**Kick-off: pipe-mounted carrier for a gamma radiography projector**

Our inspection customers image pipeline butt welds through both walls. Today they prop the projector on the pipe by hand-built means, and each shot takes too long to line up. We need a carrier that holds the projector on the pipe, can be clamped and moved by one technician, and has no power supply. Expect 100 a year.

**What it must fit**
- Line pipe from NPS 2½ (73.0 mm) to NPS 12 (323.9 mm). Weld caps are up to 14 mm wide and 2.5 mm high. The coating is cut back 115 mm each side of the weld; when clamped, nothing may bear on the coating.
- A certified projector, bought complete: 127 mm diameter, 290 mm long, 21 kg. Its end outlet has a quarter-turn socket and a swinging safety cover.
- A bought tungsten collimator: 44 mm diameter, 80 mm long, 1.55 kg. Its beam leaves at 30° to the projector's axis.

**What it must do**
- Send the beam square to the pipe, with the port's centre within 10 mm of the weld's plane.
- Travel along the pipe and over weld caps without being lifted.
- Stand unclamped on top of an NPS 12 pipe that slopes 5°.
- Clamp with at most 150 N of hand force, and stay seated at any position round the pipe.
- If it is unclamped while under the pipe, it must not drop: hold 1.5 times its weight.
- Give access to the collimator with one hand tool, with the projector left in place.
- Weigh at most 30 kg with projector and collimator.
- Work outdoors in rain and mud, with gloves.

**Cost**
The build cost, without projector and collimator, should stay under EUR 3,000, with tooling spread over three years. Processes and suppliers are open.

---

## What the carrier has to hold

The projector and collimator weigh 22.55 kg, which leaves 7.45 kg for everything else. The full 30 kg is 294 N, and it can hang below the pipe or pull sideways.

I take 500 N in each of two straps as the working load. On an NPS 12 pipe the two legs of each strap run about 30° and 18° from the pipe's normal, so they press the unit on with 2 × 500 × (0.87 + 0.95) ≈ 1,800 N, six times its weight. For a careless pull on the lever I take 250 N.

## A leaning projector on a separate shoe

The collimator turns the beam by 30°, so the projector leans 30° from the pipe's normal. The port's centre then lies 7.3 mm from the weld's plane.

A one-piece housing would bury the collimator. I split it into a jacket round the projector and a shoe on the pipe, hinged at the rear. One long bolt through the carrying handle closes them. With it out, the jacket swings back about 61° until its wheels meet the pipe, and the collimator is bare.

Four 50 mm wheels sit under the jacket. On a 73 mm pipe they carry the shoe's hinge barrel 5.4 mm clear of the steel, enough for a 2.5 mm cap.

## One sole for 73 to 324 mm

A plain vee does not suit both ends of the range. With 14° flanks, a 73 mm pipe would touch on lines only 2 × 36.5 × sin 14° = 18 mm apart. With 27° flanks, the NPS 12 pipe would touch 147 mm apart, at the very edge of a 151 mm shoe.

The sole therefore has both: 14° flanks outside, and a hollow with 27° sides between them. The contact lines are 78 mm apart on the largest pipe and 34 mm on the smallest. A cross groove clears the weld cap and lets the beam through; 5 mm of plastic above it, with two 6 mm drain holes beside the beam, keeps most mud off the collimator. The rear feet run back under the hinge, behind the estimated centre of mass.

## Straps either side of the weld

Rigid rings would hold well, but this range has nine nominal sizes and would need a ring for each. One central strap would cover the weld. Two 25 mm straps of polyurethane-coated polyester, 142 mm apart, fit every size and stay on the bare steel.

## A lever that pulls past centre

Screw tensioners would need two settings at every shift round the pipe. One lever pulls both straps. Each strap ends in a sewn loop on a bolt 28 mm above the lever's pivot and passes behind a guide stud 29 mm below it. Raising the lever 90° moves bolt and guide 16 mm further apart; about 7 mm of that goes into strap unwrapping from the guide, so 9.3 mm is left as pull.

Upright, the line of pull lies 4.6 mm inboard of the pivot, so tension holds the lever on its stop. The arm's crossbar is that stop: it lands on the side plate's lugs when locked, and against their outer faces when open.

The pull's greatest lever about the pivot is 15.3 mm, at the open end. Even with 500 N in both straps from the start, the hand needs 2 × 500 × 15.3 / 139 = 110 N at the middle of the grip, before friction.

Short straps are stiffer. I estimate up to 1,650 N a strap on the smallest pipes, and check the clamp's metal at it. A loose strap bolt would then see 1,650 × 16 / 38 = 695 MPa in its 7.3 mm thread relief, above its 450 MPa yield. These bolts must be tight, so that the shoulder's face carries the bending; they have locking patches, but their tightening torque has still to be worked out.

## Hook plate and cam buckles

The straps' free ends meet in a 3 mm stainless plate with two curled hooks. It hangs on a 12.7 × 1.5 mm tube between three lugs. At 1,650 N a hook, the tube's bending stress is 1,650 × 51 / 8 / 133 = 79 MPa. The hook's own bend sees 1,650 × 9.5 / (49 × 3² / 6) = 213 MPa, about the yield of annealed 304, so the plate is quarter-hard, with 515 MPa yield. It needs a bending trial and a proof load for the smallest pipes.

Each strap turns back through a slot and runs under a toothed cam. Load drags the cam tighter. Opening the lever frees neither hook nor cam, so a slipping unit still hangs in its straps. One bar across both cam tails releases them under a gloved palm.

## Thick mouldings, milled clamp parts

Jacket and shoe are reaction-moulded polyurethane foam of 0.7 g/cm³. Milling the jacket would start from a 342 × 150 × 277 mm block, 14 litres, and cut most of it away a hundred times a year. Injection tools cost more than this volume repays, and walls this thick would sink. The cost target therefore points to low-pressure moulds. They ask for 1° of draft, 0.5° in the bore, and wheel wells open below. Metal sleeves and an insert carry the threads that are often undone.

Side plates and swing arm are milled from 6061-T6 and anodised; the cams are 7075-T6. Hook plate, bungee catch, source tag and skid strip are laser-cut 304. Studs and handle bolt are 420 stainless with 450 MPa yield: 250 N at the grip's tip puts about 400 MPa into the handle bolt's 10 mm relief.

## What is bought

Projector, collimator, wheels with bushes, shoulder bolts, rivets, screws and the horn's insert are bought. The long bolt takes the same 3/8 in key as the four main shoulder bolts.

## Order of assembly

1. Mould jacket and shoe round their inserts, and drill the shoe's drain holes. Bond in the handle tube and fit the skid strip.
2. Fit the wheels. Slide in the projector from the rear and fix it with six screws.
3. Turn the collimator, on its bayonet, into the outlet and lock it with the cover.
4. Build the lever into one side plate, the hook pin into the other, and the buckles into the hook plate.
5. Join jacket and shoe, bolt on both side plates and tighten the long bolt.
6. On the pipe, hang the hook plate, slip the loops over their bolts and thread the straps.

## Check against the brief

- **Pipe range:** met; the sole seats on two lines from 73.0 to 323.9 mm.
- **Bare steel only:** met; the sole reaches 100 mm from the weld, and the coating starts at 115 mm.
- **Beam:** square to the pipe: met. Port within 10 mm: not shown. It lies 7.3 mm from the weld's plane as drawn, which leaves 2.7 mm for setting the carrier down by eye. The shoe needs a mark at the port's centre.
- **Travel over caps:** met; 5.4 mm of clearance on the smallest pipe, for caps of 2.5 mm.
- **Standing on a 5° slope:** to be tested; estimated limit 7° on NPS 12. Small pipes give a narrow stance and need a steadying hand. There the straps must be round the pipe and the lever shut before that hand lets go. Whether one technician can do so needs a trial.
- **Hand force, 150 N:** not shown yet. On NPS 12 at 500 N a strap it is 110 N, to which the strap's friction on its guide must be added; to be measured there and on the smallest pipes. There, with the tails pulled tight, as the seat needs, a handle bolt 20 mm shorter would ask for up to 170 N by my estimate. This one brings it to 170 × 119 / 139 = 146 N. That is only 4 N inside the limit, from an estimate, so it must be measured on a 73 mm pipe. If it is over, the handle bolt must be longer, and thicker at its relief.
- **Seated at any position:** missed until the lever has a latch, and to be tested. Set sideways on the smallest pipe, it may slide round if friction falls below about 0.4 at 650 N a strap. Mud can do that, so small pipes need the full 1,650 N, where 0.16 is enough. That pull is my highest estimate, so the test must show what the straps reach and what grip mud leaves.
- **No drop:** missed until the release bar has a catch, and to be proof-loaded. The need is 441 N; hook plate and strap bolts are laid out for 1,000 N in all.
- **Collimator access:** met on top of the pipe; one bolt, one key. Missed beside and under it until the open jacket has a stay.
- **Mass, 30 kg:** to be tested, and at risk. With the mouldings at solid density, 1.15 g/cm³, I estimate 31.4 kg. At 0.7 g/cm³ their 4.12 litres weigh 4.12 × 0.45 = 1.9 kg less, which makes 29.5 kg and leaves 0.5 kg for latch, catch and stay. Lighter foam is weaker, so the proof loads and the test of the projector's screws must be made with it.
- **Rain, mud and gloves:** to be tested. Most of the exposed metal is stainless steel or anodised aluminium, but the collimator's pocket has no seal. Without a drain it would hold rain, so two 6 mm holes lead from its floor into the cross groove, beside the beam. They need a trial in mud, which a closed floor would keep out. The carrying handle has 63 mm of room under it and the lever's grip is 110 mm long; both need a trial with gloves.
- **Cost:** not costed. Foam moulds, sheet parts and stock bolts serve it. Parts, labour and a 300th of the tooling must be added up against the EUR 3,000.
- **No power supply:** met; lever, buckles and wheels work by hand.
- **Projector's fit:** the bore's lands leave 0.2 mm a side as drawn; the foam's shrinkage must be worked out against that.

The lever has no latch, and the open jacket no stay. Both must be added, or a knock frees the clamp and the projector shuts on a hand. The release bar needs a catch too: one push frees both straps.

All three have still to be worked out. The latch must stand 250 N at the grip's tip, 194 mm from the pivot, which is 49 N·m, and open with a glove on. The stay must hold about 33 N·m with the jacket open under the pipe. The catch must block both ends of the bar, since it can rock, and still let one palm free it.

Two other weak spots stay open. The guide studs have no heads, so a slack strap can slip off; heads must be added. The projector's six screws form their threads in foam, so their hold against knocks needs a test, and metal inserts if it falls short.

## Open points

The model that follows has no latch, catch or stay yet.

- Holding up release: the lever's latch, the release bar's catch, the jacket's stay, the guide studs' heads and the shoe's mark.
- Also due before release: the proof loads, trials, tests, sums and costing named above.

design.py (build123d, millimetres) builds the pieces and their assembly, and ends with product, the parts list, where each made piece names the folder of its shop programs. Its other words: bodies: what moves as one, the first standing still; joins: how the copies of a body hold; joints: a tree, each at 0 in the pose drawn; after: joints that move first; holds_by: the pair that keeps a setting, or hand, or load; lifts_off: kept on by its weight, or free to be pulled out; stops: copies that meet at the end of a range; followers: pushed along until they touch; springs: their two ends; order: each copy with the way it comes from, and how far; show: about six seconds of the product at work; stands: false if it is held, hung or bolted down; mounted: what a wall, door or bench holds; set: formed after fitting; comes_out: pulls right out; prop: only held or worked on; slings: cloth or cord fast to two bodies; in_place: wound, tied or threaded where it sits; carries: the load of its use; yearly: how many are made in a year; spec: the ratings, loads, sizes and flows of such a product. Part 1 of 2:

FILE: design.py
"""Wheeled jacket, pipe shoe and strap clamp for a bought, certified radiography projector."""
from itertools import pairwise
from math import asin, atan2, cos, degrees, radians, sin, sqrt, tan

from build123d import *


INCH = 25.4
UP = (Align.CENTER, Align.CENTER, Align.MIN)
DOWN = (Align.CENTER, Align.CENTER, Align.MAX)

# Threads: diameter, pitch, tap drill
M4, M6 = (4, 0.7, 3.3), (6, 1, 5)
UNC_1_4 = (INCH / 4, INCH / 20, 5.1)
UNC_3_8 = (INCH * 3 / 8, INCH / 16, 8)
UNC_1_2 = (INCH / 2, INCH / 13, 10.8)
UNC_5_8 = (INCH * 5 / 8, INCH / 11, 13.5)

# Shoulder bolts: nominal shoulder, its length, thread, thread length, head, head height, key
MAIN_BOLT = (INCH * 3 / 4, INCH * 2, UNC_5_8, 22, INCH, 8, INCH * 3 / 8)
STRAP_BOLT = (INCH / 2, INCH * 5 / 4, UNC_3_8, 16, 19, 8, INCH / 4)
AXLE_BOLT = (INCH * 5 / 16, INCH * 9 / 4, UNC_1_4, 11, 11, 5.5, INCH * 5 / 32)
RELEASE_BOLT = (INCH * 5 / 16, INCH * 5 / 4, UNC_1_4, 11, 11, 5.5, INCH * 5 / 32)
SHAFT_PLAY, NECK_L, THREAD_CHAMFER, END_CHAMFER = 0.05, 3, 1, 0.5
LONG_BOLT_L, LONG_THREAD_L, LONG_HEAD, LONG_SOCKET_DEPTH, LONG_PILOT = 12 * INCH, 38, (17, 11.5), 6.5, (9.7, 8)

# Pipe, NPS 12, with its coating cut back on both sides of the weld
PIPE_R, PIPE_WALL, PIPE_L = 323.9 / 2, 6.4, 850
COAT_T, BARE_L, BEAD_W, BEAD_H = 1.5, 232, 14, 2.5

# Side plates: x along the pipe, y outward from the shoe, z from the bolts' height
CLAMP_X, CLAMP_Z = -8, 194  # from the weld and from the pipe's axis
BOLT_X, PLATE_H, PLATE_T, PLATE_ROUND, PLATE_FADE = 103, 38, 9.5, 3, 15
LUG_OUT, LUG_R, PIN_Y = 32, 10, 22.5
HOOK_LUGS = [(-88, -76), (-25, 25), (76, 88)]
ARM_LUGS = [(-58, -36), (36, 58)]
PIN_D, PIN_WALL = INCH / 2, 1.5
PIN_HOLE, PIVOT_HOLE = 13, 12.8  # with play for the tube and the arm's two studs
BOLT_HOLE, BOLT_SLOT = 19.5, 1  # slotted along the plate for the scatter of the shoe's shrinkage
SET_SCREW_D, SET_SCREW_L = M6[0], 12

# Swing arm and handle: z from the pivot
ARM_T, ARM_TOP, ARM_STRAP_Z, ARM_HEEL_R, ARM_PLAY = 19, 38, 28, 8, 0.5
PIVOT_Z = PLATE_H / 2 - ARM_T / 2
ARM_END, STEM_END = ARM_LUGS[1][1], ARM_LUGS[1][0] - ARM_PLAY
STUD_SEAT = ARM_END - STRAP_BOLT[1]
ARM_HOLLOW_R = ARM_T / 2 + ARM_PLAY
LUG_DROP = 10  # the arm's lugs reach below the plate
STRAP_EDGE_R = 6  # on small pipes the straps run round the plate's lower edge beside the lugs
POST_Y, POST_Z = PIN_Y - 1, -PIVOT_Z - LUG_DROP  # strap guides: the lever takes up 9.3 and locks 4.6 past centre
TAP_DEPTH, HANDLE_TAP_DEPTH, DRILL_EXTRA, SOCKET_DEPTH, PILOT_D, PILOT_DEPTH = 19, 23, 4, 6, 6.5, 8
STEM_D, GRIP_Z = 16, 44
STEM_L, STEM_THREAD_L, FLATS_AF, FLATS_Z = 94, 22, 13, (6, 18)
GRIP_L, GRIP_FOOT_D, GRIP_NECK_D, KNOB_D, KNOB_R, GRIP_BORE, GRIP_DEPTH = 110, 22, 26, 39, 13, 15.9, 50
CATCH_T, CATCH_W, CATCH_OUT, CATCH_UP, CATCH_TAB_W, CATCH_DOWN, CATCH_HOLE = 2, 19, 20, 11, 8, 7, 13
CORD_SLOT, CORD_EYE, CORD_Y = 5, 7, 13

# Hook plate: x along the pipe, y down the plate from the hooks' centre, z outward
HANG = 18  # degrees from upright
SHEET_T, BEND_R, HOOK_R, HOOK_WRAP = 3, 3, 8, 185
HOOK_X, NOTCH_Y, FLARE_Y, WAIST_Y, PLATE_END = (26, 75), 30, 24, 66, 92
PAD_X = (56, 87.5)
SHEET_TOP = HOOK_R + SHEET_T
OUTER_EAR = [(31, 25), (40, 28), (80, 31), (PLATE_END, 24)]
INNER_EAR = [(WAIST_Y + SHEET_T, 29), (80, 31), (PLATE_END, 24)]
SLOT_Y, SLOT_L, SLOT_W, SLOT_CORNER, SLOT_ROUND, ANCHOR_D = 58, 27, 6.5, 1.5, SHEET_T / 2, 6.5
CAM_Y, CAM_Z, CAM_PIN_D, CAM_X, CAM_W = 77, 23, 6, 59.5, 30
RIVET_HEAD, RIVET_ROLL = (10, 1.8), (9, 1.2)
RIVET_BORE, EAR_HOLE, CAM_BORE = (4.2, 2.5), 6.1, 6.2
CAM_PIN_GRIP = PAD_X[1] - PAD_X[0] + 2 * (BEND_R + SHEET_T)
BAR_D, BAR_L, BAR_Y, GUIDE_X = INCH / 2, 154, 57, 45
BAR_FLAT, BAR_FLAT_W, HEAD_GAP = 1.2, 14, 3
GUIDE_D, GUIDE_H, GUIDE_SPIGOT, GUIDE_HOLE, GUIDE_RIM_D, GUIDE_RIM_H = 14, 12, 11, 11.1, 12.5, 1
GUIDE_BORE, GUIDE_RELIEF, GUIDE_LAND = 9, 11.5, 1  # the bar can rock 6 degrees, and needs 5 to free one cam first
BAR_SEAT = HOOK_R - GUIDE_RIM_H - HEAD_GAP + RELEASE_BOLT[1]
BAR_Z = BAR_SEAT - BAR_FLAT + BAR_D / 2

# Cam, from its pin: the nose is an eccentric arc that presses 0.8 into the taut strap, and can bite deeper before the release bar stops it
NOSE_AT, NOSE_R, HUB_R, TAIL_L, TAIL_T = (4, -3.5), 7.3, 7, 29, 3
TAIL_TOP = BAR_Z - BAR_D / 2 - CAM_Z
TAIL_TIP = Vector(TAIL_T / 2 - TAIL_L, TAIL_TOP - TAIL_T / 2)
TOOTH_PITCH, TOOTH_DEPTH = 1.8, 0.8
WIRE_D, COIL_R, COIL_PITCH, COILS, SPRING_BEND_R, SPRING_PRELOAD = 1, 4, 1.02, 4, 2, 40
SPRING_FINGER, SPRING_FOOT = 12, 14

STRAP_W, STRAP_T, STRAP_X, STRAP_SQUEEZE = 25, 2, 71, 0.2  # the taut strap presses on the pipe
LOOP_L, LAP_END = 23, 4  # the loop slips over its bolt's head, and its lap runs on past the guide
STITCH_BOX, STITCH_W, STITCH_T = (19, 20), 0.6, 0.3

# Jacket: x along the projector from its middle, the outlet at -x; z toward the carrying handle
LEAN, DRAFT = 30, 1  # degrees from the pipe's normal, and in the moulds
JACKET_R, CROWN_R, CROWN_Z = 75, 17, 150
BORE_D, BORE_DRAFT, LAND_R, LEAD_IN = 127.8, 0.5, 63.7, (20, 1.5)
JACKET_END, KNEE_Z, BROW_Z, FOOT_Z, RAKE = 171, 28, 128, -100, 15
FOOT_ROOT, FOOT_TOE, RAIL_TOP, RAIL_BOTTOM, CRADLE_R = 50, 66, -22, -38, 72
WINDOW, LIP_R, SCOOP_X, SCOOP_R = 80, 71, 119, 122
HANDLE_W, HANDLE_Z, HANDLE_R, FINGERS, FINGER_PITCH, FINGER_R, FINGER_Z = 33, 127, 16, 5, 24, 14.5, 117
TOE_R, ROOT_R, END_ROUND, WINDOW_CORNER, WINDOW_ROUND = 18, 5, 4, 8, 6
PANEL_AT, PANEL_SIZE, PANEL_DEPTH = (106, -64), (72, 30), 1
HINGE_AT, BARREL_R, HINGE_BORE = (-144, -91), PLATE_H / 2, 19.3
AXLE_X, AXLE_Z, AXLE_HEAD_HOLE = 92.5, -91, 12
WHEEL_D, WHEEL_W, WHEEL_ROUND, WHEEL_Y, BUSH_D, BUSH_L = 50, 28, 5, 29, 12, 30  # close enough to carry the shoe over the weld of a 63.5 pipe
AXLE_END, AXLE_HOLE, AXLE_SLEEVE_D, WELL_GAP, WELL_W = 11.5, 8, 12, 1.5, 32
AXLE_SEAT = AXLE_END + AXLE_BOLT[1]
WELL_D, AXLE_SLEEVE_Y = WHEEL_D + 2 * WELL_GAP, WHEEL_Y - WELL_W / 2
LONG_SEAT, LONG_COUNTERBORE = 123, 24
HORN_X, TUBE_D, TUBE_WALL, TUBE_HOLE = -156, 14, 1.5, 14.2  # the long bolt has play in the tube for the scatter of both mouldings
TUBE_L = LONG_SEAT - HORN_X
TAG_L, TAG_W, TAG_T, TAG_Z, TAG_HOLE_Y = 76, 22, 1, 86, 31
LOCK_AT, LOCK_D = (128, 10), 30
RIM_SCREW_X, RIM_SCREW_ANGLES, RIM_HOLE = 139, (0, 120, 240), 6
TAG_SCREW, SKID_SCREW, RIM_SCREW = (2.9, 9.5, 2.3), (3.5, 9.5, 2.8), (5.5, 16, 4.3)  # diameter, length, pilot hole

# Projector, bayonet and collimator: envelopes and mounting faces only
PROJECTOR_D, LABEL_T = 127, 0.04
PROJECTOR_END, SHELL_T, END_PLATE_X, OUTLET_X = 145, 3, 118, -132
COVER_ARM, COVER_R, COVER_HUB_R, COVER_T, COVER_PIN, COVER_HEEL_R = 30, 14.5, 7, 9, (6, 8), 18
COVER_OPEN, COVER_BACK, COVER_HEEL = 100, 38, (-45, 14)  # degrees from shut, back from there to free the bayonet, and of the heel
BAYONET_D, BAYONET_L, BAYONET_NECK, BAYONET_LUG_D, BAYONET_LUG_T, BAYONET_BLADE = 30, 16, (16, 5), 26, 4, 10
BAYONET_BORE, BAYONET_SEAT, BAYONET_SCREW_Y, BAYONET_HOLE, BAYONET_COUNTERBORE = 7, 6, 9.5, 4.5, (8, 5)
SCALLOP_R, SCALLOP_L, BAYONET_MOUTH = COVER_HEEL_R + 0.2, COVER_T + 0.5, 8.4
COLLIMATOR_D, COLLIMATOR_L = 44, 61

# Shoe: in the side plates' frame
SHOE_Y, SHOE_OVERHANG, SHOE_BLEND, HORN_ROUND = 75.5, 15, 10, 3
POCKET_D, POCKET_Z, POCKET_FLOOR, INTERLOCK_AT, INTERLOCK = 106, 7, -12, (39.5, 13.5), (29, 12, 4)
CORE_X, CORE_SIZE, CORE_DEPTH = -20, (130, 26), 17
DRAIN_D, DRAIN_Y = 6, 40  # beside the beam
TOE_X, HEEL_TOP, ARCH_R, ARCH_TOP, BEAM_W, BEAM_TOP = -92, -21, 27, -23, 50, -17
WAIST_L, WAIST_OUT, HEEL_RAKE, SOLE_RAKE = 96, 50, LEAN + DRAFT, LEAN + 3  # the sole draws along the projector's axis
FLANK, FLANK_SPAN, SOLE_R, CHEEK, CHEEK_L = 14, (-11, 6), 5, 50, 26
SKID_X, SKID_W, SKID_T, SKID_TAB, SKID_HOLE_AT, SKID_HOLE, SKID_PLAY = 72, 20, 1, 17, 10, 4, 0.3
NOSE_SLEEVE_D, HINGE_SLEEVE_D = 25, 22
SHOE_BARREL_R = 14.5  # clears the pipe when the unit rolls
SEAT_RELIEF = 1  # near the hinge, so that the jacket seats on the flat and the horn
SHOULDER_END = SHOE_Y + PLATE_T - MAIN_BOLT[1]
HINGE_END = SHOULDER_END + 0.1  # the hinge bolts seat on their shoulders and leave the jacket free
BARREL_Y = HINGE_END + 0.4

# Blind insert: diameter, length, thread, its depth
HORN_INSERT = (16, 30, UNC_3_8, 27.5)

# Sleeves: diameter, length, the bolt in each end, and how deep its shoulder goes in
HINGE_SLEEVE = (HINGE_SLEEVE_D, 2 * HINGE_END, MAIN_BOLT, 0)
NOSE_SLEEVE = (NOSE_SLEEVE_D, 2 * SHOE_Y, MAIN_BOLT, SHOE_Y - SHOULDER_END + 1)
AXLE_SLEEVE = (AXLE_SLEEVE_D, 2 * AXLE_SLEEVE_Y, AXLE_BOLT, AXLE_SLEEVE_Y - AXLE_END)
THREAD_RUN_OUT = 5

# Frames
AXIS_Z = PIPE_R + BEAD_H
CLAMP = Pos(CLAMP_X, 0, AXIS_Z + CLAMP_Z)
JACKET_ON_SHOE = Pos(BOLT_X, 0, 0) * Rot(0, LEAN - 90, 0) * Pos(-HINGE_AT[0], 0, -HINGE_AT[1])
JACKET = CLAMP * JACKET_ON_SHOE
ARM_SIDE = CLAMP * Pos(0, SHOE_Y, 0)
HOOK_SIDE = CLAMP * Rot(0, 0, 180) * Pos(0, SHOE_Y, 0)
ARM = ARM_SIDE * Pos(0, PIN_Y, PIVOT_Z)
HANDLE = ARM * Pos(0, 0, ARM_TOP + CATCH_T)
HOOK = HOOK_SIDE * Pos(0, PIN_Y, 0) * Rot(HANG - 90, 0, 0) * Pos(0, HOOK_R - PIN_D / 2, 0)
OUTLET = JACKET * Pos(OUTLET_X, 0, 0) * Rot(0, 90, 0)
COVER = OUTLET * Pos(-COVER_ARM, 0, 0)
HINGE = Pos(HINGE_AT[0], 0, HINGE_AT[1]) * Rot(90, 0, 0)
LONG_BOLT = Pos(LONG_SEAT, 0, CROWN_Z) * Rot(0, 90, 0)
HORN = JACKET_ON_SHOE * Pos(HORN_X, 0, CROWN_Z) * Rot(0, 90, 0)
RIM_RAYS = [Pos(x, 0, 0) * Rot(a + 180, 0, 0) for x in (-RIM_SCREW_X, RIM_SCREW_X) for a in RIM_SCREW_ANGLES]
RIM_SCREWS = [ray * Pos(0, 0, -sqrt((PROJECTOR_D / 2 - SHELL_T) ** 2 - RIM_SCREW[0] ** 2)) for ray in RIM_RAYS]
TAG_SCREWS = [Pos(JACKET_END, y, TAG_Z) * Rot(0, 90, 0) for y in (-TAG_HOLE_Y, TAG_HOLE_Y)]
AXLES = [Pos(x, 0, AXLE_Z) * Rot(-90 * side, 0, 0) for x in (-AXLE_X, AXLE_X) for side in (-1, 1)]


def polar(length, angle):
    return Vector(length * cos(radians(angle)), length * sin(radians(angle)))


def straights(turns, side=0):
    """A band runs round circles (centre, radius), turning left where the radius is positive: start, end and heading of each straight, moved left by side."""
    runs = []
    for (a, ra), (b, rb) in pairwise((Vector(c), r) for c, r in turns):
        heading = degrees(atan2((b - a).Y, (b - a).X) - asin((rb - ra) / (b - a).length))
        runs.append((a + polar(side - ra, heading + 90), b + polar(side - rb, heading + 90), heading))
    return runs


def track(turns, side=0):
    runs = straights(turns, side)
    arcs = [Edge.make_tangent_arc(end, polar(1, heading), start) for (_, end, heading), (start, _, _) in pairwise(runs) if start != end]
    return Wire([Edge.make_line(start, end) for start, end, _ in runs] + arcs)


def band(turns, thickness):
    """The section of a strip whose middle runs round the circles."""
    left, right = straights(turns, thickness / 2), straights(turns, -thickness / 2)
    with BuildSketch(mode=Mode.PRIVATE) as section:
        with BuildLine():
            add([track(turns, thickness / 2), track(turns, -thickness / 2)])
            Line(left[0][0], right[0][0])
            Line(left[-1][1], right[-1][1])
        make_face()
    return section.sketch


def outline(turns):
    """The face inside a closed run round the circles, which starts and ends at one corner."""
    return Face(track(turns + turns[:1]))


def drilled(d, depth):
    """A blind hole down from z = 0, with its drill point."""
    with BuildPart(mode=Mode.PRIVATE) as hole:
        with BuildSketch(Plane.XZ):
            Polygon((0, 0), (0, -depth - d / 2 / tan(radians(59))), (d / 2, -depth), (d / 2, 0), align=None)
        revolve(axis=Axis.Z)
    return hole.part


# ---------------------------------------------------------------- jacket and shoe

def jacket_section():
    """Round the projector, tapering to the handle's crown, square below."""
    slope = degrees(asin((JACKET_R - CROWN_R) / CROWN_Z))
    with BuildSketch(mode=Mode.PRIVATE) as section:
        with BuildLine():
            cheek = CenterArc((0, 0), JACKET_R, 0, slope)
            crown = CenterArc((0, CROWN_Z), CROWN_R, slope, 180 - 2 * slope)
            mirror([cheek, Line(cheek @ 1, crown @ 0), Line(cheek @ 0, (JACKET_R, -CROWN_Z))], Plane.YZ)
            Line((-JACKET_R, -CROWN_Z), (JACKET_R, -CROWN_Z))
        make_face()
    return section.sketch


def jacket_end(way, relief=0):
    """An end of the jacket from the side, from the foot to above the handle."""
    heel = JACKET_END - (KNEE_Z - FOOT_Z) * tan(radians(RAKE))
    return [(way * x, z) for x, z in [(heel + relief, FOOT_Z), (JACKET_END, KNEE_Z), (JACKET_END, BROW_Z), (JACKET_END - 50, BROW_Z + 50)]]


def window():
    """The room between the collars, above the rails and round the carrying handle."""
    with BuildPart(mode=Mode.PRIVATE) as room:
        with BuildSketch() as half:
            with BuildLine():
                Polyline((0, 0), (WINDOW, 0), (WINDOW, LIP_R))
                TangentArc((SCOOP_X, SCOOP_R), (WINDOW, LIP_R), tangent=(0, -1))
                Polyline((SCOOP_X, SCOOP_R), (SCOOP_X, 200), (0, 200))
                mirror(about=Plane.YZ)
            make_face()
            fillet(half.vertices().filter_by_position(Axis.Y, LIP_R - 1, LIP_R + 1), WINDOW_ROUND)
        revolve(axis=Axis.X, revolution_arc=180)
        extrude(room.faces().group_by(Axis.Z)[0], amount=-RAIL_TOP)
        fillet(room.edges().group_by(Axis.Z)[0], WINDOW_CORNER)
        split(bisect_by=Plane.XY.offset(180), keep=Keep.BOTTOM)
        with BuildSketch(Plane.YZ), Locations((0, HANDLE_Z)):
            RectangleRounded(HANDLE_W, 100, HANDLE_R, align=(Align.CENTER, Align.MIN))
        extrude(amount=JACKET_END, both=True, mode=Mode.SUBTRACT)
        fillet(room.edges(Select.NEW).filter_by_position(Axis.Z, 0, 179), HANDLE_R)
    return room.part


def wheel_wells():
    """Open below and toward the middle."""
    with BuildPart(mode=Mode.PRIVATE) as wells:
        with Locations(*[axle * Pos(0, 0, WHEEL_Y) for axle in AXLES]):
            Cylinder(WELL_D / 2, WELL_W)
        fillet(wells.edges().filter_by(GeomType.CIRCLE), WHEEL_ROUND + WELL_GAP)
        with BuildSketch(Plane.XZ.offset(-WHEEL_Y), Plane.XZ.offset(WHEEL_Y)):
            with Locations((-AXLE_X, AXLE_Z), (AXLE_X, AXLE_Z)):
                Rectangle(WELL_D, WELL_D, align=(Align.CENTER, Align.MAX))
            with Locations((0, AXLE_Z + WELL_D / 4)):
                Rectangle(2 * AXLE_X, WELL_D, align=(Align.CENTER, Align.MAX))
        extrude(amount=WELL_W / 2, both=True)
    return wells.part


def bore():
    """Drafted through both collars."""
    mouth = BORE_D / 2 + (JACKET_END - WINDOW) * tan(radians(BORE_DRAFT))
    with BuildPart(mode=Mode.PRIVATE) as room:
        with BuildSketch():
            half = [(WINDOW, BORE_D / 2), (JACKET_END, mouth), (JACKET_END, 0)]
            Polygon(*[(-x, r) for x, r in half[::-1]], *half, align=None)
        revolve(axis=Axis.X)
        with BuildSketch(Plane.YZ):
            RegularPolygon(LAND_R, len(RIM_SCREW_ANGLES), major_radius=False, rotation=-90)
        extrude(amount=JACKET_END, both=True, mode=Mode.INTERSECT)
        with Locations(Pos(JACKET_END, 0, 0) * Rot(0, 90, 0)):
            Cone(LAND_R - 0.1, LAND_R + LEAD_IN[1], LEAD_IN[0], align=DOWN)
    return room.part

def jacket_moulding():
    # Reaction-moulded round its axle sleeves
    with BuildPart() as jacket:
        with BuildSketch(Plane.YZ):
            add(jacket_section())
        extrude(amount=JACKET_END + 10, both=True)
        with BuildSketch(Plane.XZ) as side:
            gap = [(-FOOT_TOE, FOOT_Z), (-FOOT_ROOT, RAIL_BOTTOM), (FOOT_ROOT, RAIL_BOTTOM), (FOOT_TOE, FOOT_Z)]
            Polygon(*gap, *jacket_end(1), *jacket_end(-1)[::-1], align=None)
            fillet(side.vertices().group_by(Axis.Y)[0].sort_by(Axis.X)[1:], TOE_R)
            fillet(side.vertices().filter_by_position(Axis.Y, RAIL_BOTTOM - 1, RAIL_BOTTOM + 1), ROOT_R)
            fillet(side.vertices().group_by(Axis.X)[-1], WINDOW_ROUND)
        extrude(amount=JACKET_R + 10, both=True, taper=DRAFT, mode=Mode.INTERSECT)
        fillet(jacket.edges(Select.NEW).filter_by(lambda e: e.center().X > -FOOT_TOE), END_ROUND)
        add(window(), mode=Mode.SUBTRACT)
        fillet(jacket.edges(Select.NEW), WINDOW_ROUND)
        with BuildSketch(Plane.YZ):  # cradle between the rails
            Circle(CRADLE_R)
            split(bisect_by=Plane.XZ.offset(-RAIL_TOP + 5))
        extrude(amount=FOOT_TOE, both=True)
        with BuildSketch(Plane.XZ), Locations((0, FINGER_Z)), GridLocations(FINGER_PITCH, 0, FINGERS, 1):  # finger grooves
            Circle(FINGER_R)
        revolve(axis=Axis((0, 0, CROWN_Z - 0.5), (1, 0, 0)), mode=Mode.SUBTRACT)
        with BuildSketch(Plane.XZ), Locations(HINGE_AT):  # hinge barrels
            Circle(BARREL_R)
        extrude(amount=JACKET_R, both=True)
        with Locations(HINGE):
            Cylinder(BARREL_R + 1, 2 * BARREL_Y, mode=Mode.SUBTRACT)
            Box(2 * BARREL_R + 2, BARREL_R, 2 * BARREL_Y, align=(Align.CENTER, Align.MAX, Align.CENTER), mode=Mode.SUBTRACT)
            Cylinder(HINGE_BORE / 2, 2 * JACKET_R, mode=Mode.SUBTRACT)
        add(bore(), mode=Mode.SUBTRACT)
        add(wheel_wells(), mode=Mode.SUBTRACT)
        with Locations(*AXLES):
            Cylinder(AXLE_SLEEVE_D / 2, AXLE_SLEEVE_Y, align=UP, mode=Mode.SUBTRACT)
            Cylinder(AXLE_HOLE / 2, JACKET_R, align=UP, mode=Mode.SUBTRACT)
            with Locations((0, 0, AXLE_SEAT)):
                Cylinder(AXLE_HEAD_HOLE / 2, JACKET_R, align=UP, mode=Mode.SUBTRACT)
        with Locations(LONG_BOLT):
            Cylinder(LONG_COUNTERBORE / 2, JACKET_END, align=UP, mode=Mode.SUBTRACT)
            Cylinder(TUBE_HOLE / 2, 2 * JACKET_END, align=DOWN, mode=Mode.SUBTRACT)
        with Locations(Pos(LOCK_AT[0], 0, LOCK_AT[1]) * Rot(-90, 0, 0)):  # way to the plunger lock
            Cylinder(LOCK_D / 2, JACKET_R, align=UP, mode=Mode.SUBTRACT)
        with BuildSketch(Plane.YZ.offset(JACKET_END)), Locations((0, TAG_Z)):
            RectangleRounded(TAG_L + 2, TAG_W + 2, 3)
        extrude(amount=-TAG_T, mode=Mode.SUBTRACT)
        with BuildSketch(Plane.XZ.offset(JACKET_R)), Locations(PANEL_AT):  # sunk panel on the rear foot
            Rectangle(*PANEL_SIZE)
        extrude(amount=-PANEL_DEPTH, mode=Mode.SUBTRACT)
    return jacket.part


def make_jacket():
    with BuildPart() as jacket:
        add(jacket_moulding())
        for places, (_, length, pilot) in ((TAG_SCREWS, TAG_SCREW), (RIM_SCREWS, RIM_SCREW)):
            with Locations(*places):
                add(drilled(pilot, length + 1), mode=Mode.SUBTRACT)
    return jacket.part


def sole(inset=0):
    """The circles that the shoe's sole runs round, from -y to +y; its flanks lie on the pipe."""
    inner, outer = (Vector(0, -CLAMP_Z) + polar(PIPE_R + SOLE_R, 90 - FLANK) + polar(along, -FLANK) for along in FLANK_SPAN)
    radius = SOLE_R - inset
    right = [(inner, radius), (outer, radius), (outer + polar(radius, CHEEK - 90) + polar(SKID_TAB if inset else CHEEK_L, CHEEK), 0)]
    return [((-c.X, c.Y), r) for c, r in right[::-1]] + [((0, ARCH_TOP - ARCH_R), -ARCH_R - inset)] + right


def skid_screws():
    """On the skid strip's two tabs, z outward."""
    root, _, heading = straights(sole(SKID_T / 2), -SKID_T / 2)[-1]
    hole = root + polar(SKID_HOLE_AT, heading)
    return [Rot(0, 0, turn) * Pos(0, hole.X, hole.Y) * Rot(heading - 180, 0, 0) for turn in (0, 180)]


def jacket_seat():
    """The jacket's room on the shoe."""
    with BuildPart(mode=Mode.PRIVATE) as room:
        with BuildSketch(Plane(JACKET_ON_SHOE * Plane.XZ.location)):
            Polygon(*jacket_end(1), *jacket_end(-1, SEAT_RELIEF)[::-1], align=None)
        extrude(amount=SHOE_Y + 10, both=True, taper=DRAFT)
    return room.part


def heel_x(z):
    """The back of the rear feet, a tangent to the hinge barrel."""
    return BOLT_X + SHOE_BARREL_R / cos(radians(HEEL_RAKE)) + z * tan(radians(HEEL_RAKE))


def feet():
    """They run back under the hinge, behind the unit's centre of mass, so that it stands unstrapped.."""
    with BuildPart(mode=Mode.PRIVATE) as block:
        with BuildSketch(Plane.YZ.offset(TOE_X)):
            with BuildLine():
                under = track(sole())
                add(under)
                Line(under @ 0, under @ 1)
            make_face()
        extrude(amount=heel_x(0) - TOE_X)
        split(bisect_by=Plane((heel_x(0), 0, 0), z_dir=(-cos(radians(HEEL_RAKE)), 0, sin(radians(HEEL_RAKE)))))
        for way in (1, -1):  # waist: room for the release bolts' heads on the smallest pipe
            with BuildSketch(Plane.XY.offset(-BARREL_R)), Locations((0, way * (WAIST_OUT + 20))):
                Rectangle(WAIST_L, 40)
            extrude(amount=-25, taper=-SOLE_RAKE, mode=Mode.SUBTRACT)
        with BuildSketch(Plane.YZ.offset(SKID_X - SKID_W / 2 - SKID_PLAY)) as groove:  # the skid strip lies flush
            add(band(sole(SKID_T / 2), SKID_T))
        extrude(amount=SKID_W + 2 * SKID_PLAY, mode=Mode.SUBTRACT)
        extrude(groove.sketch, amount=4, dir=(-sin(radians(SOLE_RAKE)), 0, -cos(radians(SOLE_RAKE))), mode=Mode.SUBTRACT)
    return block.part


def shoe_moulding():
    # Reaction-moulded round its two sleeves and the horn's insert
    nose = (-BOLT_X, 0)
    with BuildPart() as shoe:
        with BuildSketch(Plane(JACKET_ON_SHOE * Plane.YZ.location)):  # the jacket's section runs on into the horn
            add(jacket_section())
        extrude(amount=-400)
        with BuildSketch(Plane.XZ), Locations((-BOLT_X - BARREL_R, BARREL_R)):
            RectangleRounded(2 * BOLT_X, 80, BARREL_R, align=(Align.MIN, Align.MAX))
        extrude(amount=SHOE_Y + 20, both=True)
        fillet(shoe.edges(Select.NEW), SHOE_BLEND)
        with BuildSketch(Plane.XZ):
            add(outline([((BOLT_X, -BARREL_R), 0), ((BOLT_X, 200), 1), (Vector(nose) + polar(BARREL_R - 1, 180 + SHOE_OVERHANG) + polar(200, 90 + SHOE_OVERHANG), 1), (nose, BARREL_R)]))
        extrude(amount=SHOE_Y, both=True, mode=Mode.INTERSECT)
        fillet([e for e in shoe.edges(Select.NEW) if e.center().X < -BOLT_X - BARREL_R and e.center().Z > BARREL_R], HORN_ROUND)
        add(jacket_seat(), mode=Mode.SUBTRACT)
        add(feet())
        with BuildSketch(Plane.XZ):  # hinge barrel, run down into the heel
            add(outline([((BOLT_X - SHOE_BARREL_R, HEEL_TOP), 0), ((heel_x(HEEL_TOP), HEEL_TOP), 0), ((BOLT_X, 0), SHOE_BARREL_R)]))
        extrude(amount=HINGE_END, both=True)
        with Locations(*[(BOLT_X - BARREL_R - 1.5, way * (HINGE_END + 30), HEEL_TOP) for way in (1, -1)]):  # room for the jacket's barrels
            Box(60, 60, 60, align=(Align.MIN, Align.CENTER, Align.MIN), mode=Mode.SUBTRACT)
        with BuildSketch(Plane.XZ), Locations((-CLAMP_X, BEAM_TOP)):  # beam opening, which clears the weld bead
            Trapezoid(BEAM_W, 25, 90 - SOLE_RAKE, align=(Align.CENTER, Align.MAX))
        extrude(amount=SHOE_Y - 8, both=True, mode=Mode.SUBTRACT)
        mouth = Plane(JACKET_ON_SHOE * Plane.YZ.offset(OUTLET_X - 1).location)
        with BuildPart(mode=Mode.SUBTRACT):  # the collimator's pocket
            with BuildSketch(mouth), Locations((0, POCKET_Z)):
                Circle(POCKET_D / 2)
            extrude(amount=-JACKET_END, taper=DRAFT)
            split(bisect_by=Plane.XY.offset(POCKET_FLOOR))
        with BuildPart():  # interlock: the outlet cover lands on this rib from a quarter open until 2 degrees short of its stop
            with BuildSketch(mouth), Locations(INTERLOCK_AT):
                RectangleRounded(*INTERLOCK)
            extrude(amount=-JACKET_END, taper=-DRAFT)
            split(bisect_by=Plane.XY.offset(POCKET_FLOOR - 1))
        for way in (1, -1):  # cored out behind the side plates
            with BuildSketch(Plane.XZ.offset(way * SHOE_Y)), Locations((CORE_X, 0)):
                SlotOverall(*CORE_SIZE)
            extrude(amount=CORE_DEPTH, both=True, taper=DRAFT, mode=Mode.SUBTRACT)
        for x, d in ((-BOLT_X, NOSE_SLEEVE_D), (BOLT_X, HINGE_SLEEVE_D)):
            with Locations((x, 0, 0)):
                Cylinder(d / 2, 2 * SHOE_Y, rotation=(90, 0, 0), mode=Mode.SUBTRACT)
        with Locations(HORN):
            Cylinder(HORN_INSERT[0] / 2, 2 * HORN_INSERT[1], mode=Mode.SUBTRACT)
    return shoe.part


def make_shoe():
    with BuildPart() as shoe:
        add(shoe_moulding())
        with Locations((SKID_X, 0, 0)), Locations(*skid_screws()):
            add(drilled(SKID_SCREW[2], SKID_SCREW[1] + 1), mode=Mode.SUBTRACT)
        with Locations(*[(-CLAMP_X, way * DRAIN_Y, POCKET_FLOOR + 1) for way in (1, -1)]):  # drains from the collimator's pocket into the beam opening
            Cylinder(DRAIN_D / 2, POCKET_FLOOR - BEAM_TOP + 2, align=DOWN, mode=Mode.SUBTRACT)
    return shoe.part


def make_skid_strip():
    # Lies under the unit's centre of mass, and takes the wear when it is slid round the pipe
    with BuildPart() as strip:
        with BuildSketch(Plane.YZ):
            add(band(sole(SKID_T / 2), SKID_T))
        extrude(amount=SKID_W / 2, both=True)
        with Locations(*skid_screws()):
            Cylinder(SKID_HOLE / 2, 2 * SKID_T + 1, mode=Mode.SUBTRACT)
    return strip.part


def sleeve(d, length, bolt, counterbore):
    """Knurled and moulded in, with a thread for a shoulder bolt at each end."""
    shoulder, _, (major, _, drill), thread_l = bolt[:4]
    with BuildPart() as tube:
        Cylinder(d / 2, length)
        Hole(drill / 2)
        with Locations(Pos(0, 0, length / 2), Rot(180, 0, 0) * Pos(0, 0, length / 2)):
            Cylinder(major / 2, min(length / 2, counterbore + thread_l + THREAD_RUN_OUT), align=DOWN, mode=Mode.SUBTRACT)
            if counterbore:
                Cylinder(shoulder / 2, counterbore, align=DOWN, mode=Mode.SUBTRACT)
    return tube.part


def make_hinge_sleeve():
    return sleeve(*HINGE_SLEEVE)


def make_nose_sleeve():
    return sleeve(*NOSE_SLEEVE)


def make_axle_sleeve():
    return sleeve(*AXLE_SLEEVE)


def make_handle_tube():
    # Bonded in: the long bolt clamps it on the horn's insert, so no preload goes through the plastic
    return ring(TUBE_D, TUBE_D - 2 * TUBE_WALL, TUBE_L)


def make_long_bolt():
    # Its head takes the 3/8 in key of the shoulder bolts
    head_d, head_h = LONG_HEAD
    with BuildPart() as bolt:
        Cylinder(UNC_3_8[0] / 2, LONG_BOLT_L, align=DOWN)
        chamfer(bolt.edges().group_by(Axis.Z)[0], THREAD_CHAMFER)
        Cylinder(head_d / 2, head_h, align=UP)
        with BuildSketch(Plane.XY.offset(head_h)):
            RegularPolygon(MAIN_BOLT[6] / 2, 6, major_radius=False)
        extrude(amount=-LONG_SOCKET_DEPTH, mode=Mode.SUBTRACT)
        with Locations((0, 0, head_h)):
            add(drilled(*LONG_PILOT), mode=Mode.SUBTRACT)
    return bolt.part


def make_tag():
    with BuildPart() as tag:
        with BuildSketch():
            RectangleRounded(TAG_W, TAG_L, 2)
            with Locations((0, -TAG_HOLE_Y), (0, TAG_HOLE_Y)):
                Circle(1.6, mode=Mode.SUBTRACT)
        extrude(amount=TAG_T)
    return tag.part


def make_bayonet():
    # z = 0 lies on the projector's outlet, whose cover turns its heel into the scallop and locks it
    neck_d, neck_l = BAYONET_NECK
    with BuildPart() as bayonet:
        Cylinder(neck_d / 2, neck_l, align=UP)
        with Locations((0, 0, neck_l)):
            Cylinder(BAYONET_LUG_D / 2, BAYONET_LUG_T, align=UP)
        Box(BAYONET_D, BAYONET_BLADE, 30, mode=Mode.INTERSECT)
        Cylinder(BAYONET_D / 2, BAYONET_L, align=DOWN)
        with Locations((-COVER_ARM, 0, -SCALLOP_L)):
            Cylinder(SCALLOP_R, 2 * BAYONET_L, align=UP, mode=Mode.SUBTRACT)
        with Locations((0, 0, neck_l + BAYONET_LUG_T)):
            CounterSinkHole(BAYONET_BORE / 2, BAYONET_MOUTH / 2, counter_sink_angle=60)
        with Locations((0, -BAYONET_SCREW_Y), (0, BAYONET_SCREW_Y)):
            Cylinder(BAYONET_COUNTERBORE[0] / 2, BAYONET_COUNTERBORE[1], align=DOWN, mode=Mode.SUBTRACT)
            Cylinder(BAYONET_HOLE / 2, BAYONET_L, align=DOWN, mode=Mode.SUBTRACT)
    return bayonet.part


# ---------------------------------------------------------------- side plates and lever

def plate_rim():
    """The path of the edge round on the web: it follows both ends and runs out toward the lugs."""
    radius = BARREL_R + 0.1
    run_out = BOLT_X * tan(radians(PLATE_FADE)) + radius / cos(radians(PLATE_FADE))
    return outline([((0, -run_out), 0), ((BOLT_X, 0), radius), ((0, run_out), 0), ((-BOLT_X, 0), radius)])


def plate_outline(drop):
    """A bar with round ends, deeper by drop along the arm's lugs."""
    with BuildSketch(mode=Mode.PRIVATE) as bar:
        SlotCenterToCenter(2 * BOLT_X, PLATE_H)
        if drop:
            Rectangle(2 * ARM_END, PLATE_H / 2 + drop, align=(Align.CENTER, Align.MAX))
    return bar.sketch


def side_plate(lugs, drop=0):
    with BuildPart() as plate:
        with BuildSketch(Plane.XZ):
            add(plate_rim())
        extrude(amount=PLATE_T, dir=(0, 1, 0))
        fillet(plate.edges().group_by(Axis.Y)[-1], PLATE_ROUND)
        with BuildSketch(Plane.XZ):
            add(plate_outline(drop))
        extrude(amount=LUG_OUT, both=True, mode=Mode.INTERSECT)
        for start, end in lugs:
            with BuildSketch(Plane.YZ.offset(start)) as lug:
                with Locations((0, -drop / 2)):
                    Rectangle(LUG_OUT, PLATE_H + drop, align=(Align.MIN, Align.CENTER))
                fillet(lug.vertices().group_by(Axis.X)[-1], LUG_R)
            extrude(amount=end - start)
        with BuildSketch(Plane.XZ), Locations((-BOLT_X, 0), (BOLT_X, 0)):
            SlotCenterToCenter(BOLT_SLOT, BOLT_HOLE)
        extrude(amount=LUG_OUT, both=True, mode=Mode.SUBTRACT)
    return plate.part


def make_hook_side_plate():
    with BuildPart() as plate:
        add(side_plate(HOOK_LUGS))
        with Locations((0, PIN_Y, 0)):
            Cylinder(PIN_HOLE / 2, 2 * BOLT_X, rotation=(0, 90, 0), mode=Mode.SUBTRACT)
        Cylinder(SET_SCREW_D / 2, PIN_Y, rotation=(-90, 0, 0), align=UP, mode=Mode.SUBTRACT)
    return plate.part


def make_arm_side_plate():
    with BuildPart() as plate:
        add(side_plate(ARM_LUGS, LUG_DROP))
        with BuildSketch(Plane.YZ.offset(ARM_END), Plane.YZ.offset(-ARM_END - BOLT_X)), Locations((PLATE_T - STRAP_EDGE_R, STRAP_EDGE_R - PLATE_H / 2)):
            Rectangle(PLATE_T, PLATE_T, align=(Align.MIN, Align.MAX))
            Circle(STRAP_EDGE_R, mode=Mode.SUBTRACT)
        extrude(amount=BOLT_X, mode=Mode.SUBTRACT)
        with BuildSketch(Plane.YZ):
            with Locations((PIN_Y, PIVOT_Z)):
                Circle(PIVOT_HOLE / 2)
            with Locations((POST_Y, POST_Z)):
                Circle(UNC_3_8[0] / 2)
        extrude(amount=ARM_END, both=True, mode=Mode.SUBTRACT)
    return plate.part


def make_swing_arm():
    # The crossbar's underside meets the lugs' tops when locked and their outer faces when open
    with BuildPart() as arm:
        with BuildSketch(Plane.YZ) as stem:
            Rectangle(ARM_T, ARM_T)
            fillet(stem.vertices().group_by(Axis.Y)[0], ARM_HEEL_R)
        extrude(amount=STEM_END, both=True)
        with Locations((0, 0, ARM_TOP)):
            Box(2 * ARM_END, ARM_T, ARM_TOP - ARM_T / 2, align=DOWN)
        for way in (-90, 90):
            with Locations(Rot(0, way, 0)):
                Cylinder(UNC_3_8[2] / 2, STEM_END, align=UP, mode=Mode.SUBTRACT)
                with Locations((0, 0, STEM_END)):  # hollow, so that the crossbar turns clear of the lug between its stops
                    Cylinder(ARM_HOLLOW_R, ARM_END, align=UP, mode=Mode.SUBTRACT)
                with Locations((0, 0, STUD_SEAT)):
                    Cylinder(STRAP_BOLT[0] / 2, STEM_END, align=UP, mode=Mode.SUBTRACT)
                    Cylinder(UNC_3_8[0] / 2, TAP_DEPTH, align=DOWN, mode=Mode.SUBTRACT)
        ends = [Pos(0, 0, ARM_STRAP_Z) * Rot(0, way, 0) * Pos(0, 0, ARM_END) for way in (-90, 90)]
        for places, (major, _, drill), depth in ((ends, UNC_3_8, TAP_DEPTH), ([Pos(0, 0, ARM_TOP)], UNC_1_2, HANDLE_TAP_DEPTH)):
            with Locations(*places):
                add(drilled(drill, depth + DRILL_EXTRA), mode=Mode.SUBTRACT)
                Cylinder(major / 2, depth, align=DOWN, mode=Mode.SUBTRACT)
    return arm.part


def relief(thread):
    major, pitch, _ = thread
    return round(major - 1.4 * pitch, 1)


def threaded_pin(d, length, thread, thread_l):
    """A shoulder that stands on z = 0, with a relief and a thread below it."""
    with BuildPart(mode=Mode.PRIVATE) as pin:
        Cylinder(d / 2, length, align=UP)
        chamfer(pin.edges().group_by(Axis.Z)[-1], END_CHAMFER)
        Cylinder(relief(thread) / 2, NECK_L, align=DOWN)
        with Locations((0, 0, -NECK_L)):
            Cylinder(thread[0] / 2, thread_l - NECK_L, align=DOWN)
        chamfer(pin.edges().group_by(Axis.Z)[0], THREAD_CHAMFER)
    return pin.part


def make_stud():
    # Headless, with the strap bolt's shoulder and thread: pivot of the arm, and guide of a strap
    d, length, thread, thread_l, _, _, key = STRAP_BOLT
    with BuildPart() as stud:
        add(threaded_pin(d - SHAFT_PLAY, length, thread, thread_l))
        with BuildSketch(Plane.XY.offset(length)):
            RegularPolygon(key / 2, 6, major_radius=False)
        extrude(amount=-SOCKET_DEPTH, mode=Mode.SUBTRACT)
        with Locations((0, 0, length)):
            add(drilled(PILOT_D, PILOT_DEPTH), mode=Mode.SUBTRACT)
    return stud.part


def make_handle_bolt():
    # Knurled where the grip is pressed on, with flats for a 13 mm spanner below it
    with BuildPart() as stem:
        add(threaded_pin(STEM_D, STEM_L, UNC_1_2, STEM_THREAD_L))
        with Locations(*[(0, way * (FLATS_AF + STEM_D) / 2, FLATS_Z[0]) for way in (1, -1)]):
            Box(STEM_D, STEM_D, FLATS_Z[1] - FLATS_Z[0], align=UP, mode=Mode.SUBTRACT)
    return stem.part

def grip_profile():
    """Foot, taper, knob and flat top, as radius and height."""
    knob = Vector(KNOB_D / 2 - KNOB_R, GRIP_L - KNOB_R)
    neck = Vector(GRIP_NECK_D / 2 + 4, knob.Y - sqrt((KNOB_R + 4.1) ** 2 - (GRIP_NECK_D / 2 + 4 - knob.X) ** 2))
    return [((GRIP_FOOT_D / 2, 0), 0), (neck, -4), (knob, KNOB_R), ((0, GRIP_L), 0)]


def make_grip():
    with BuildPart() as grip:
        with BuildSketch(Plane.XZ):
            with BuildLine():
                add(track(grip_profile()))
                Polyline((0, GRIP_L), (0, 0), (GRIP_FOOT_D / 2, 0))
            make_face()
        revolve(axis=Axis.Z)
        Cylinder(GRIP_BORE / 2, GRIP_DEPTH, align=UP, mode=Mode.SUBTRACT)
    return grip.part


def catch_plan(back, front):
    with BuildSketch(mode=Mode.PRIVATE) as plan:
        half = [(CATCH_TAB_W / 2, back), (CATCH_TAB_W / 2, -ARM_T / 2 + 1), (CATCH_W / 2, -3), (CATCH_W / 2, front)]
        Polygon(*half, *[(-x, y) for x, y in half[::-1]], align=None)
        with Locations((0, CORD_Y)):
            Circle(CORD_EYE / 2, mode=Mode.SUBTRACT)
            Rectangle(CORD_SLOT, front, align=(Align.CENTER, Align.MIN), mode=Mode.SUBTRACT)
    return plan.sketch


def catch_turns():
    t = CATCH_T
    return [((-ARM_T / 2 - 1.5 * t, -CATCH_DOWN), 0), ((-ARM_T / 2, -t), -1.5 * t), ((CATCH_OUT, 2 * t), 1.5 * t), ((CATCH_OUT + 1.5 * t, CATCH_UP), 0)]


def make_catch():
    # The bungee cord drops into the fork; the tab keeps the catch square on the arm
    with BuildPart() as catch:
        with BuildSketch(Plane.YZ):
            add(band(catch_turns(), CATCH_T))
        extrude(amount=CATCH_W / 2, both=True)
        with BuildSketch():
            add(catch_plan(-ARM_T, 2 * CATCH_OUT))
        extrude(amount=2 * CATCH_UP, both=True, mode=Mode.INTERSECT)
        Hole(CATCH_HOLE / 2)
    return catch.part


# ---------------------------------------------------------------- hook plate and buckles

def make_hook_pin():
    with BuildPart() as pin:
        Cylinder(PIN_D / 2, 2 * HOOK_LUGS[2][1])
        Hole(PIN_D / 2 - PIN_WALL)
    return pin.part


def hook_plate_flat():
    """The part of the plate that stays flat."""
    inner, outer = PAD_X
    half = [(HOOK_X[0], NOTCH_Y), (HOOK_X[0], 0), (HOOK_X[1], 0), (HOOK_X[1], FLARE_Y), (outer - 3, OUTER_EAR[0][0]), (outer, OUTER_EAR[0][0]), (outer, PLATE_END),
            (inner, PLATE_END), (inner, INNER_EAR[0][0]), (inner + 1.5, INNER_EAR[0][0]), (inner + 1.5, WAIST_Y)]
    with BuildSketch(mode=Mode.PRIVATE) as flat:
        Polygon(*half, *[(-x, y) for x, y in half[::-1]], align=None)
        fillet([v for v in flat.vertices() if v.Y in (NOTCH_Y, FLARE_Y)], 5)
        with Locations((0, BAR_Y)):  # anchor of the bungee cord
            Circle(ANCHOR_D / 2, mode=Mode.SUBTRACT)
    return flat.sketch


def strap_slot():
    with BuildSketch(mode=Mode.PRIVATE) as slot, Locations((STRAP_X, SLOT_Y - SLOT_W / 2)):
        RectangleRounded(SLOT_L, SLOT_W, SLOT_CORNER)
    return slot.sketch


def ear(corners):
    """An ear above its bend, as y and z of the plate."""
    with BuildSketch(mode=Mode.PRIVATE) as face:
        Polygon((corners[-1][0], SHEET_TOP + BEND_R), *corners[::-1], (corners[0][0], SHEET_TOP + BEND_R), align=None)
        fillet(face.vertices().filter_by_position(Axis.Y, CAM_Z, 50), 5)
    return face.sketch


def make_hook_plate():
    with BuildPart() as plate:
        with BuildSketch(Plane.XY.offset(HOOK_R)):
            add(hook_plate_flat())
        extrude(amount=SHEET_T, dir=(0, 0, 1))
        extrude(strap_slot(), amount=2 * SHEET_TOP, mode=Mode.SUBTRACT)
        fillet(plate.edges(Select.NEW), SLOT_ROUND - 0.01)  # the strap turns back over a full round
        with BuildSketch(Plane.XZ), Locations((HOOK_X[0], HOOK_R)):
            Rectangle(HOOK_X[1] - HOOK_X[0], SHEET_T, align=Align.MIN)
        revolve(axis=Axis.X, revolution_arc=HOOK_WRAP)
        for root, way, corners in ((PAD_X[1], 1, OUTER_EAR), (PAD_X[0], -1, INNER_EAR)):
            with BuildSketch(Plane.YZ.offset(root)), Locations((corners[0][0], HOOK_R)):
                Rectangle(PLATE_END - corners[0][0], SHEET_T, align=Align.MIN)
            revolve(axis=Axis((root, 0, SHEET_TOP + BEND_R), (0, -way, 0)), revolution_arc=90)
            with BuildSketch(Plane.YZ.offset(root + way * BEND_R)):
                add(ear(corners))
                with Locations((CAM_Y, CAM_Z)):
                    Circle(EAR_HOLE / 2, mode=Mode.SUBTRACT)
            extrude(amount=SHEET_T, dir=(way, 0, 0))
        with Locations((GUIDE_X, BAR_Y, SHEET_TOP)):
            Hole(GUIDE_HOLE / 2)
        split(bisect_by=Plane.YZ)
        mirror(about=Plane.YZ)
    return plate.part


def cam_turns():
    """Under the tail, round hub and nose, and back along the tail's top."""
    return [((-TAIL_L + 3, TAIL_TOP - TAIL_T), 0), ((-19, TAIL_TOP - TAIL_T - 6), -6), ((0, 0), HUB_R), (NOSE_AT, NOSE_R), ((0.5, 1), 7),
            ((-8, TAIL_TOP - 8), 8), (TAIL_TIP, TAIL_T / 2)]


def cam_teeth():
    """The roots of the V grooves across the nose."""
    return [(NOSE_AT[0] + x, NOSE_AT[1] - sqrt(NOSE_R ** 2 - x ** 2) + TOOTH_DEPTH) for x in (k * TOOTH_PITCH for k in (-1.5, -0.5, 0.5, 1.5))]


def make_cam():
    with BuildPart() as cam:
        with BuildSketch(Plane.YZ):
            add(outline(cam_turns()))
            Circle(CAM_BORE / 2, mode=Mode.SUBTRACT)
            for y, z in cam_teeth():
                Polygon((y, z), (y - 3, z - 3), (y + 3, z - 3), align=None, mode=Mode.SUBTRACT)
        extrude(amount=CAM_W / 2, both=True)
    return cam.part


def spring_turns():
    """Seen along the pin: from under the cam's tail, round the pin, and down to the plate."""
    start, end, _ = straights(cam_turns(), -WIRE_D / 2)[1]
    return [(start + (end - start) / 3, 0), ((0, 0), -COIL_R), ((-SPRING_FOOT, SHEET_TOP - CAM_Z + WIRE_D / 2), 0)]


def cam_spring(hand):
    """A torsion spring beside the cam."""
    (tip, enter, heading), (leave, foot, last) = straights(spring_turns())
    turns = COILS + (heading - last) % 360 / 360
    bend = tip + polar(SPRING_BEND_R, heading)
    with BuildPart() as spring:
        with BuildLine():
            Line((tip.X, tip.Y, SPRING_FINGER), (tip.X, tip.Y, SPRING_BEND_R))
            TangentArc((tip.X, tip.Y, SPRING_BEND_R), bend, tangent=(0, 0, -1))
            Line(bend, enter)
        with BuildSketch(Plane((tip.X, tip.Y, SPRING_FINGER))):
            Circle(WIRE_D / 2)
        sweep()
        with BuildSketch(Plane.XY.offset(WIRE_D / 2 + 0.01)):
            Circle(COIL_R + WIRE_D / 2 + 0.01)
            Circle(COIL_R - WIRE_D / 2 - 0.01, mode=Mode.SUBTRACT)
        extrude(amount=-turns * COIL_PITCH - WIRE_D - 0.02)
        with BuildSketch(Plane((leave.X, leave.Y, -turns * COIL_PITCH), z_dir=foot - leave)):
            Circle(WIRE_D / 2)
        extrude(amount=(foot - leave).length)
        if hand < 0:
            mirror(about=Plane.XY, mode=Mode.REPLACE)
    return spring.part


def make_front_cam_spring():
    return cam_spring(1)


def make_rear_cam_spring():
    return cam_spring(-1)


def make_release_bar():
    with BuildPart() as bar:
        Cylinder(BAR_D / 2, BAR_L, rotation=(0, 90, 0))
        chamfer(bar.edges().filter_by(GeomType.CIRCLE), END_CHAMFER)
        with Locations((-GUIDE_X, 0, BAR_FLAT - BAR_D / 2), (GUIDE_X, 0, BAR_FLAT - BAR_D / 2)):
            Box(BAR_FLAT_W, BAR_D, BAR_D, align=DOWN, mode=Mode.SUBTRACT)
            Hole(UNC_1_4[0] / 2)
    return bar.part


def make_guide_bush(rim_d=GUIDE_RIM_D):
    # Riveted into the hook plate: it keeps the bar over the cams' tails, and lets it rock from one to the other without wedging
    rim_h = GUIDE_RIM_H * (GUIDE_RIM_D ** 2 - GUIDE_BORE ** 2) / (rim_d ** 2 - GUIDE_BORE ** 2)
    with BuildPart() as bush:
        Cylinder(GUIDE_D / 2, GUIDE_H, align=UP)
        Cylinder(GUIDE_SPIGOT / 2, SHEET_T, align=DOWN)
        with Locations((0, 0, -SHEET_T)):
            Cylinder(rim_d / 2, rim_h, align=DOWN)
        Hole(GUIDE_BORE / 2)
        with Locations((0, 0, GUIDE_LAND)):
            Cylinder(GUIDE_RELIEF / 2, GUIDE_H, align=UP, mode=Mode.SUBTRACT)
    return bush.part


def seen_along_pipe(frame, y, z):
    point = (frame * Pos(0, y, z)).position
    return Vector(point.Y, point.Z)


def strap_turns():
    """From the loop's stitched lap: round the strap bolt, behind the guide, round the pipe, through the slot and under the cam."""
    t, r = STRAP_T, STRAP_BOLT[0] / 2 + STRAP_T / 2
    bolt, guide = seen_along_pipe(ARM, 0, ARM_STRAP_Z), seen_along_pipe(ARM_SIDE, POST_Y, POST_Z)
    lap = t + 0.04
    heading = straights([(bolt, 0), (guide, r + lap / 2)])[0][2]
    throat = [bolt + polar(LOOP_L, heading) + polar(way * (5 + lap / 2), heading + 90) for way in (-1, 1)]
    pipe, wrap = Vector(0, AXIS_Z), PIPE_R + t / 2 - STRAP_SQUEEZE
    leave = straights([(guide, r), (pipe, -wrap)])[0][2]
    return [(guide + polar(r + lap, leave - 90) + polar(LAP_END, leave), 0), (guide, -r - lap), (throat[0], 5), (bolt, -r), (throat[1], 5), (guide, r), (pipe, -wrap),
            (seen_along_pipe(HOOK, SLOT_Y + SLOT_ROUND, SHEET_TOP - t), 1.5 * t), (seen_along_pipe(HOOK, CAM_Y + 9, SHEET_TOP + t / 2 + 20), -20),
            (pipe + Vector(-88, 58), 72), (pipe + Vector(-161, 42), 0)]


def make_strap():
    # Polyurethane-coated webbing that stretches 1% under 700 N
    with BuildPart() as strap:
        with BuildSketch(Plane.YZ):
            add(band(strap_turns(), STRAP_T))
        extrude(amount=STRAP_W / 2, both=True)
    return strap.part


def lap_face():
    """The middle of the loop's lap, z outward."""
    start, end, heading = straights(strap_turns(), STRAP_T / 2)[4]
    return Pos(0, (start + end).X / 2, (start + end).Y / 2) * Rot(heading, 0, 0)


def make_stitching():
    # A box stitch with a cross through both plies of the lap; only the thread on the outer face is drawn
    width, length = STITCH_BOX
    with BuildPart() as stitching:
        with BuildSketch():
            Rectangle(width, length)
            Rectangle(width - 2 * STITCH_W, length - 2 * STITCH_W, mode=Mode.SUBTRACT)
            for way in (1, -1):
                Rectangle(Vector(STITCH_BOX).length - 2 * STITCH_W, STITCH_W, rotation=way * degrees(atan2(length, width)))
        extrude(amount=STITCH_T)
    return stitching.part


# ---------------------------------------------------------------- bought parts

def shoulder_bolt(d, length, thread, thread_l, head_d, head_h, key):
    """ASME B18.3 shoulder and thread; the shoulder's end lies on z = 0."""
    with BuildPart() as bolt:
        with Locations((0, 0, length)):
            Cylinder(head_d / 2, head_h, align=UP)
        chamfer(bolt.edges().group_by(Axis.Z)[-1], head_h / 6)
        add(threaded_pin(d - SHAFT_PLAY, length + 1, thread, thread_l))
        with BuildSketch(Plane.XY.offset(length + head_h)):
            RegularPolygon(key / 2, 6, major_radius=False)
        extrude(amount=-0.7 * head_h, mode=Mode.SUBTRACT)
    return bolt.part


def socket_screw(d, length, head_d, key):
    with BuildPart() as screw:
        Cylinder(head_d / 2, d, align=UP)
        Cylinder(d / 2, length, align=DOWN)
        with BuildSketch(Plane.XY.offset(d)):
            RegularPolygon(key / 2, 6, major_radius=False)
        extrude(amount=-0.55 * d, mode=Mode.SUBTRACT)
    return screw.part


def tapping_screw(d, length):
    with BuildPart() as screw:
        Cylinder(0.95 * d, 0.8 * d, align=UP)
        fillet(screw.edges().group_by(Axis.Z)[-1], 0.35 * d)
        with Locations((0, 0, 0.8 * d)):
            for turn in (0, 90):
                Box(d, 0.2 * d, d, rotation=(0, 0, turn), mode=Mode.SUBTRACT)
        Cylinder(d / 2, length - 0.8 * d, align=DOWN)
        with Locations((0, 0, -length)):
            Cone(0.1 * d, d / 2, 0.8 * d, align=UP)
    return screw.part


def ring(outer, bore, length):
    with BuildPart() as part:
        Cylinder(outer / 2, length, align=UP)
        Hole(bore / 2)
    return part.part


def blind_insert(d, length, thread, depth):
    with BuildPart() as insert:
        Cylinder(d / 2, length, align=DOWN)
        Hole(thread[0] / 2, depth)
    return insert.part
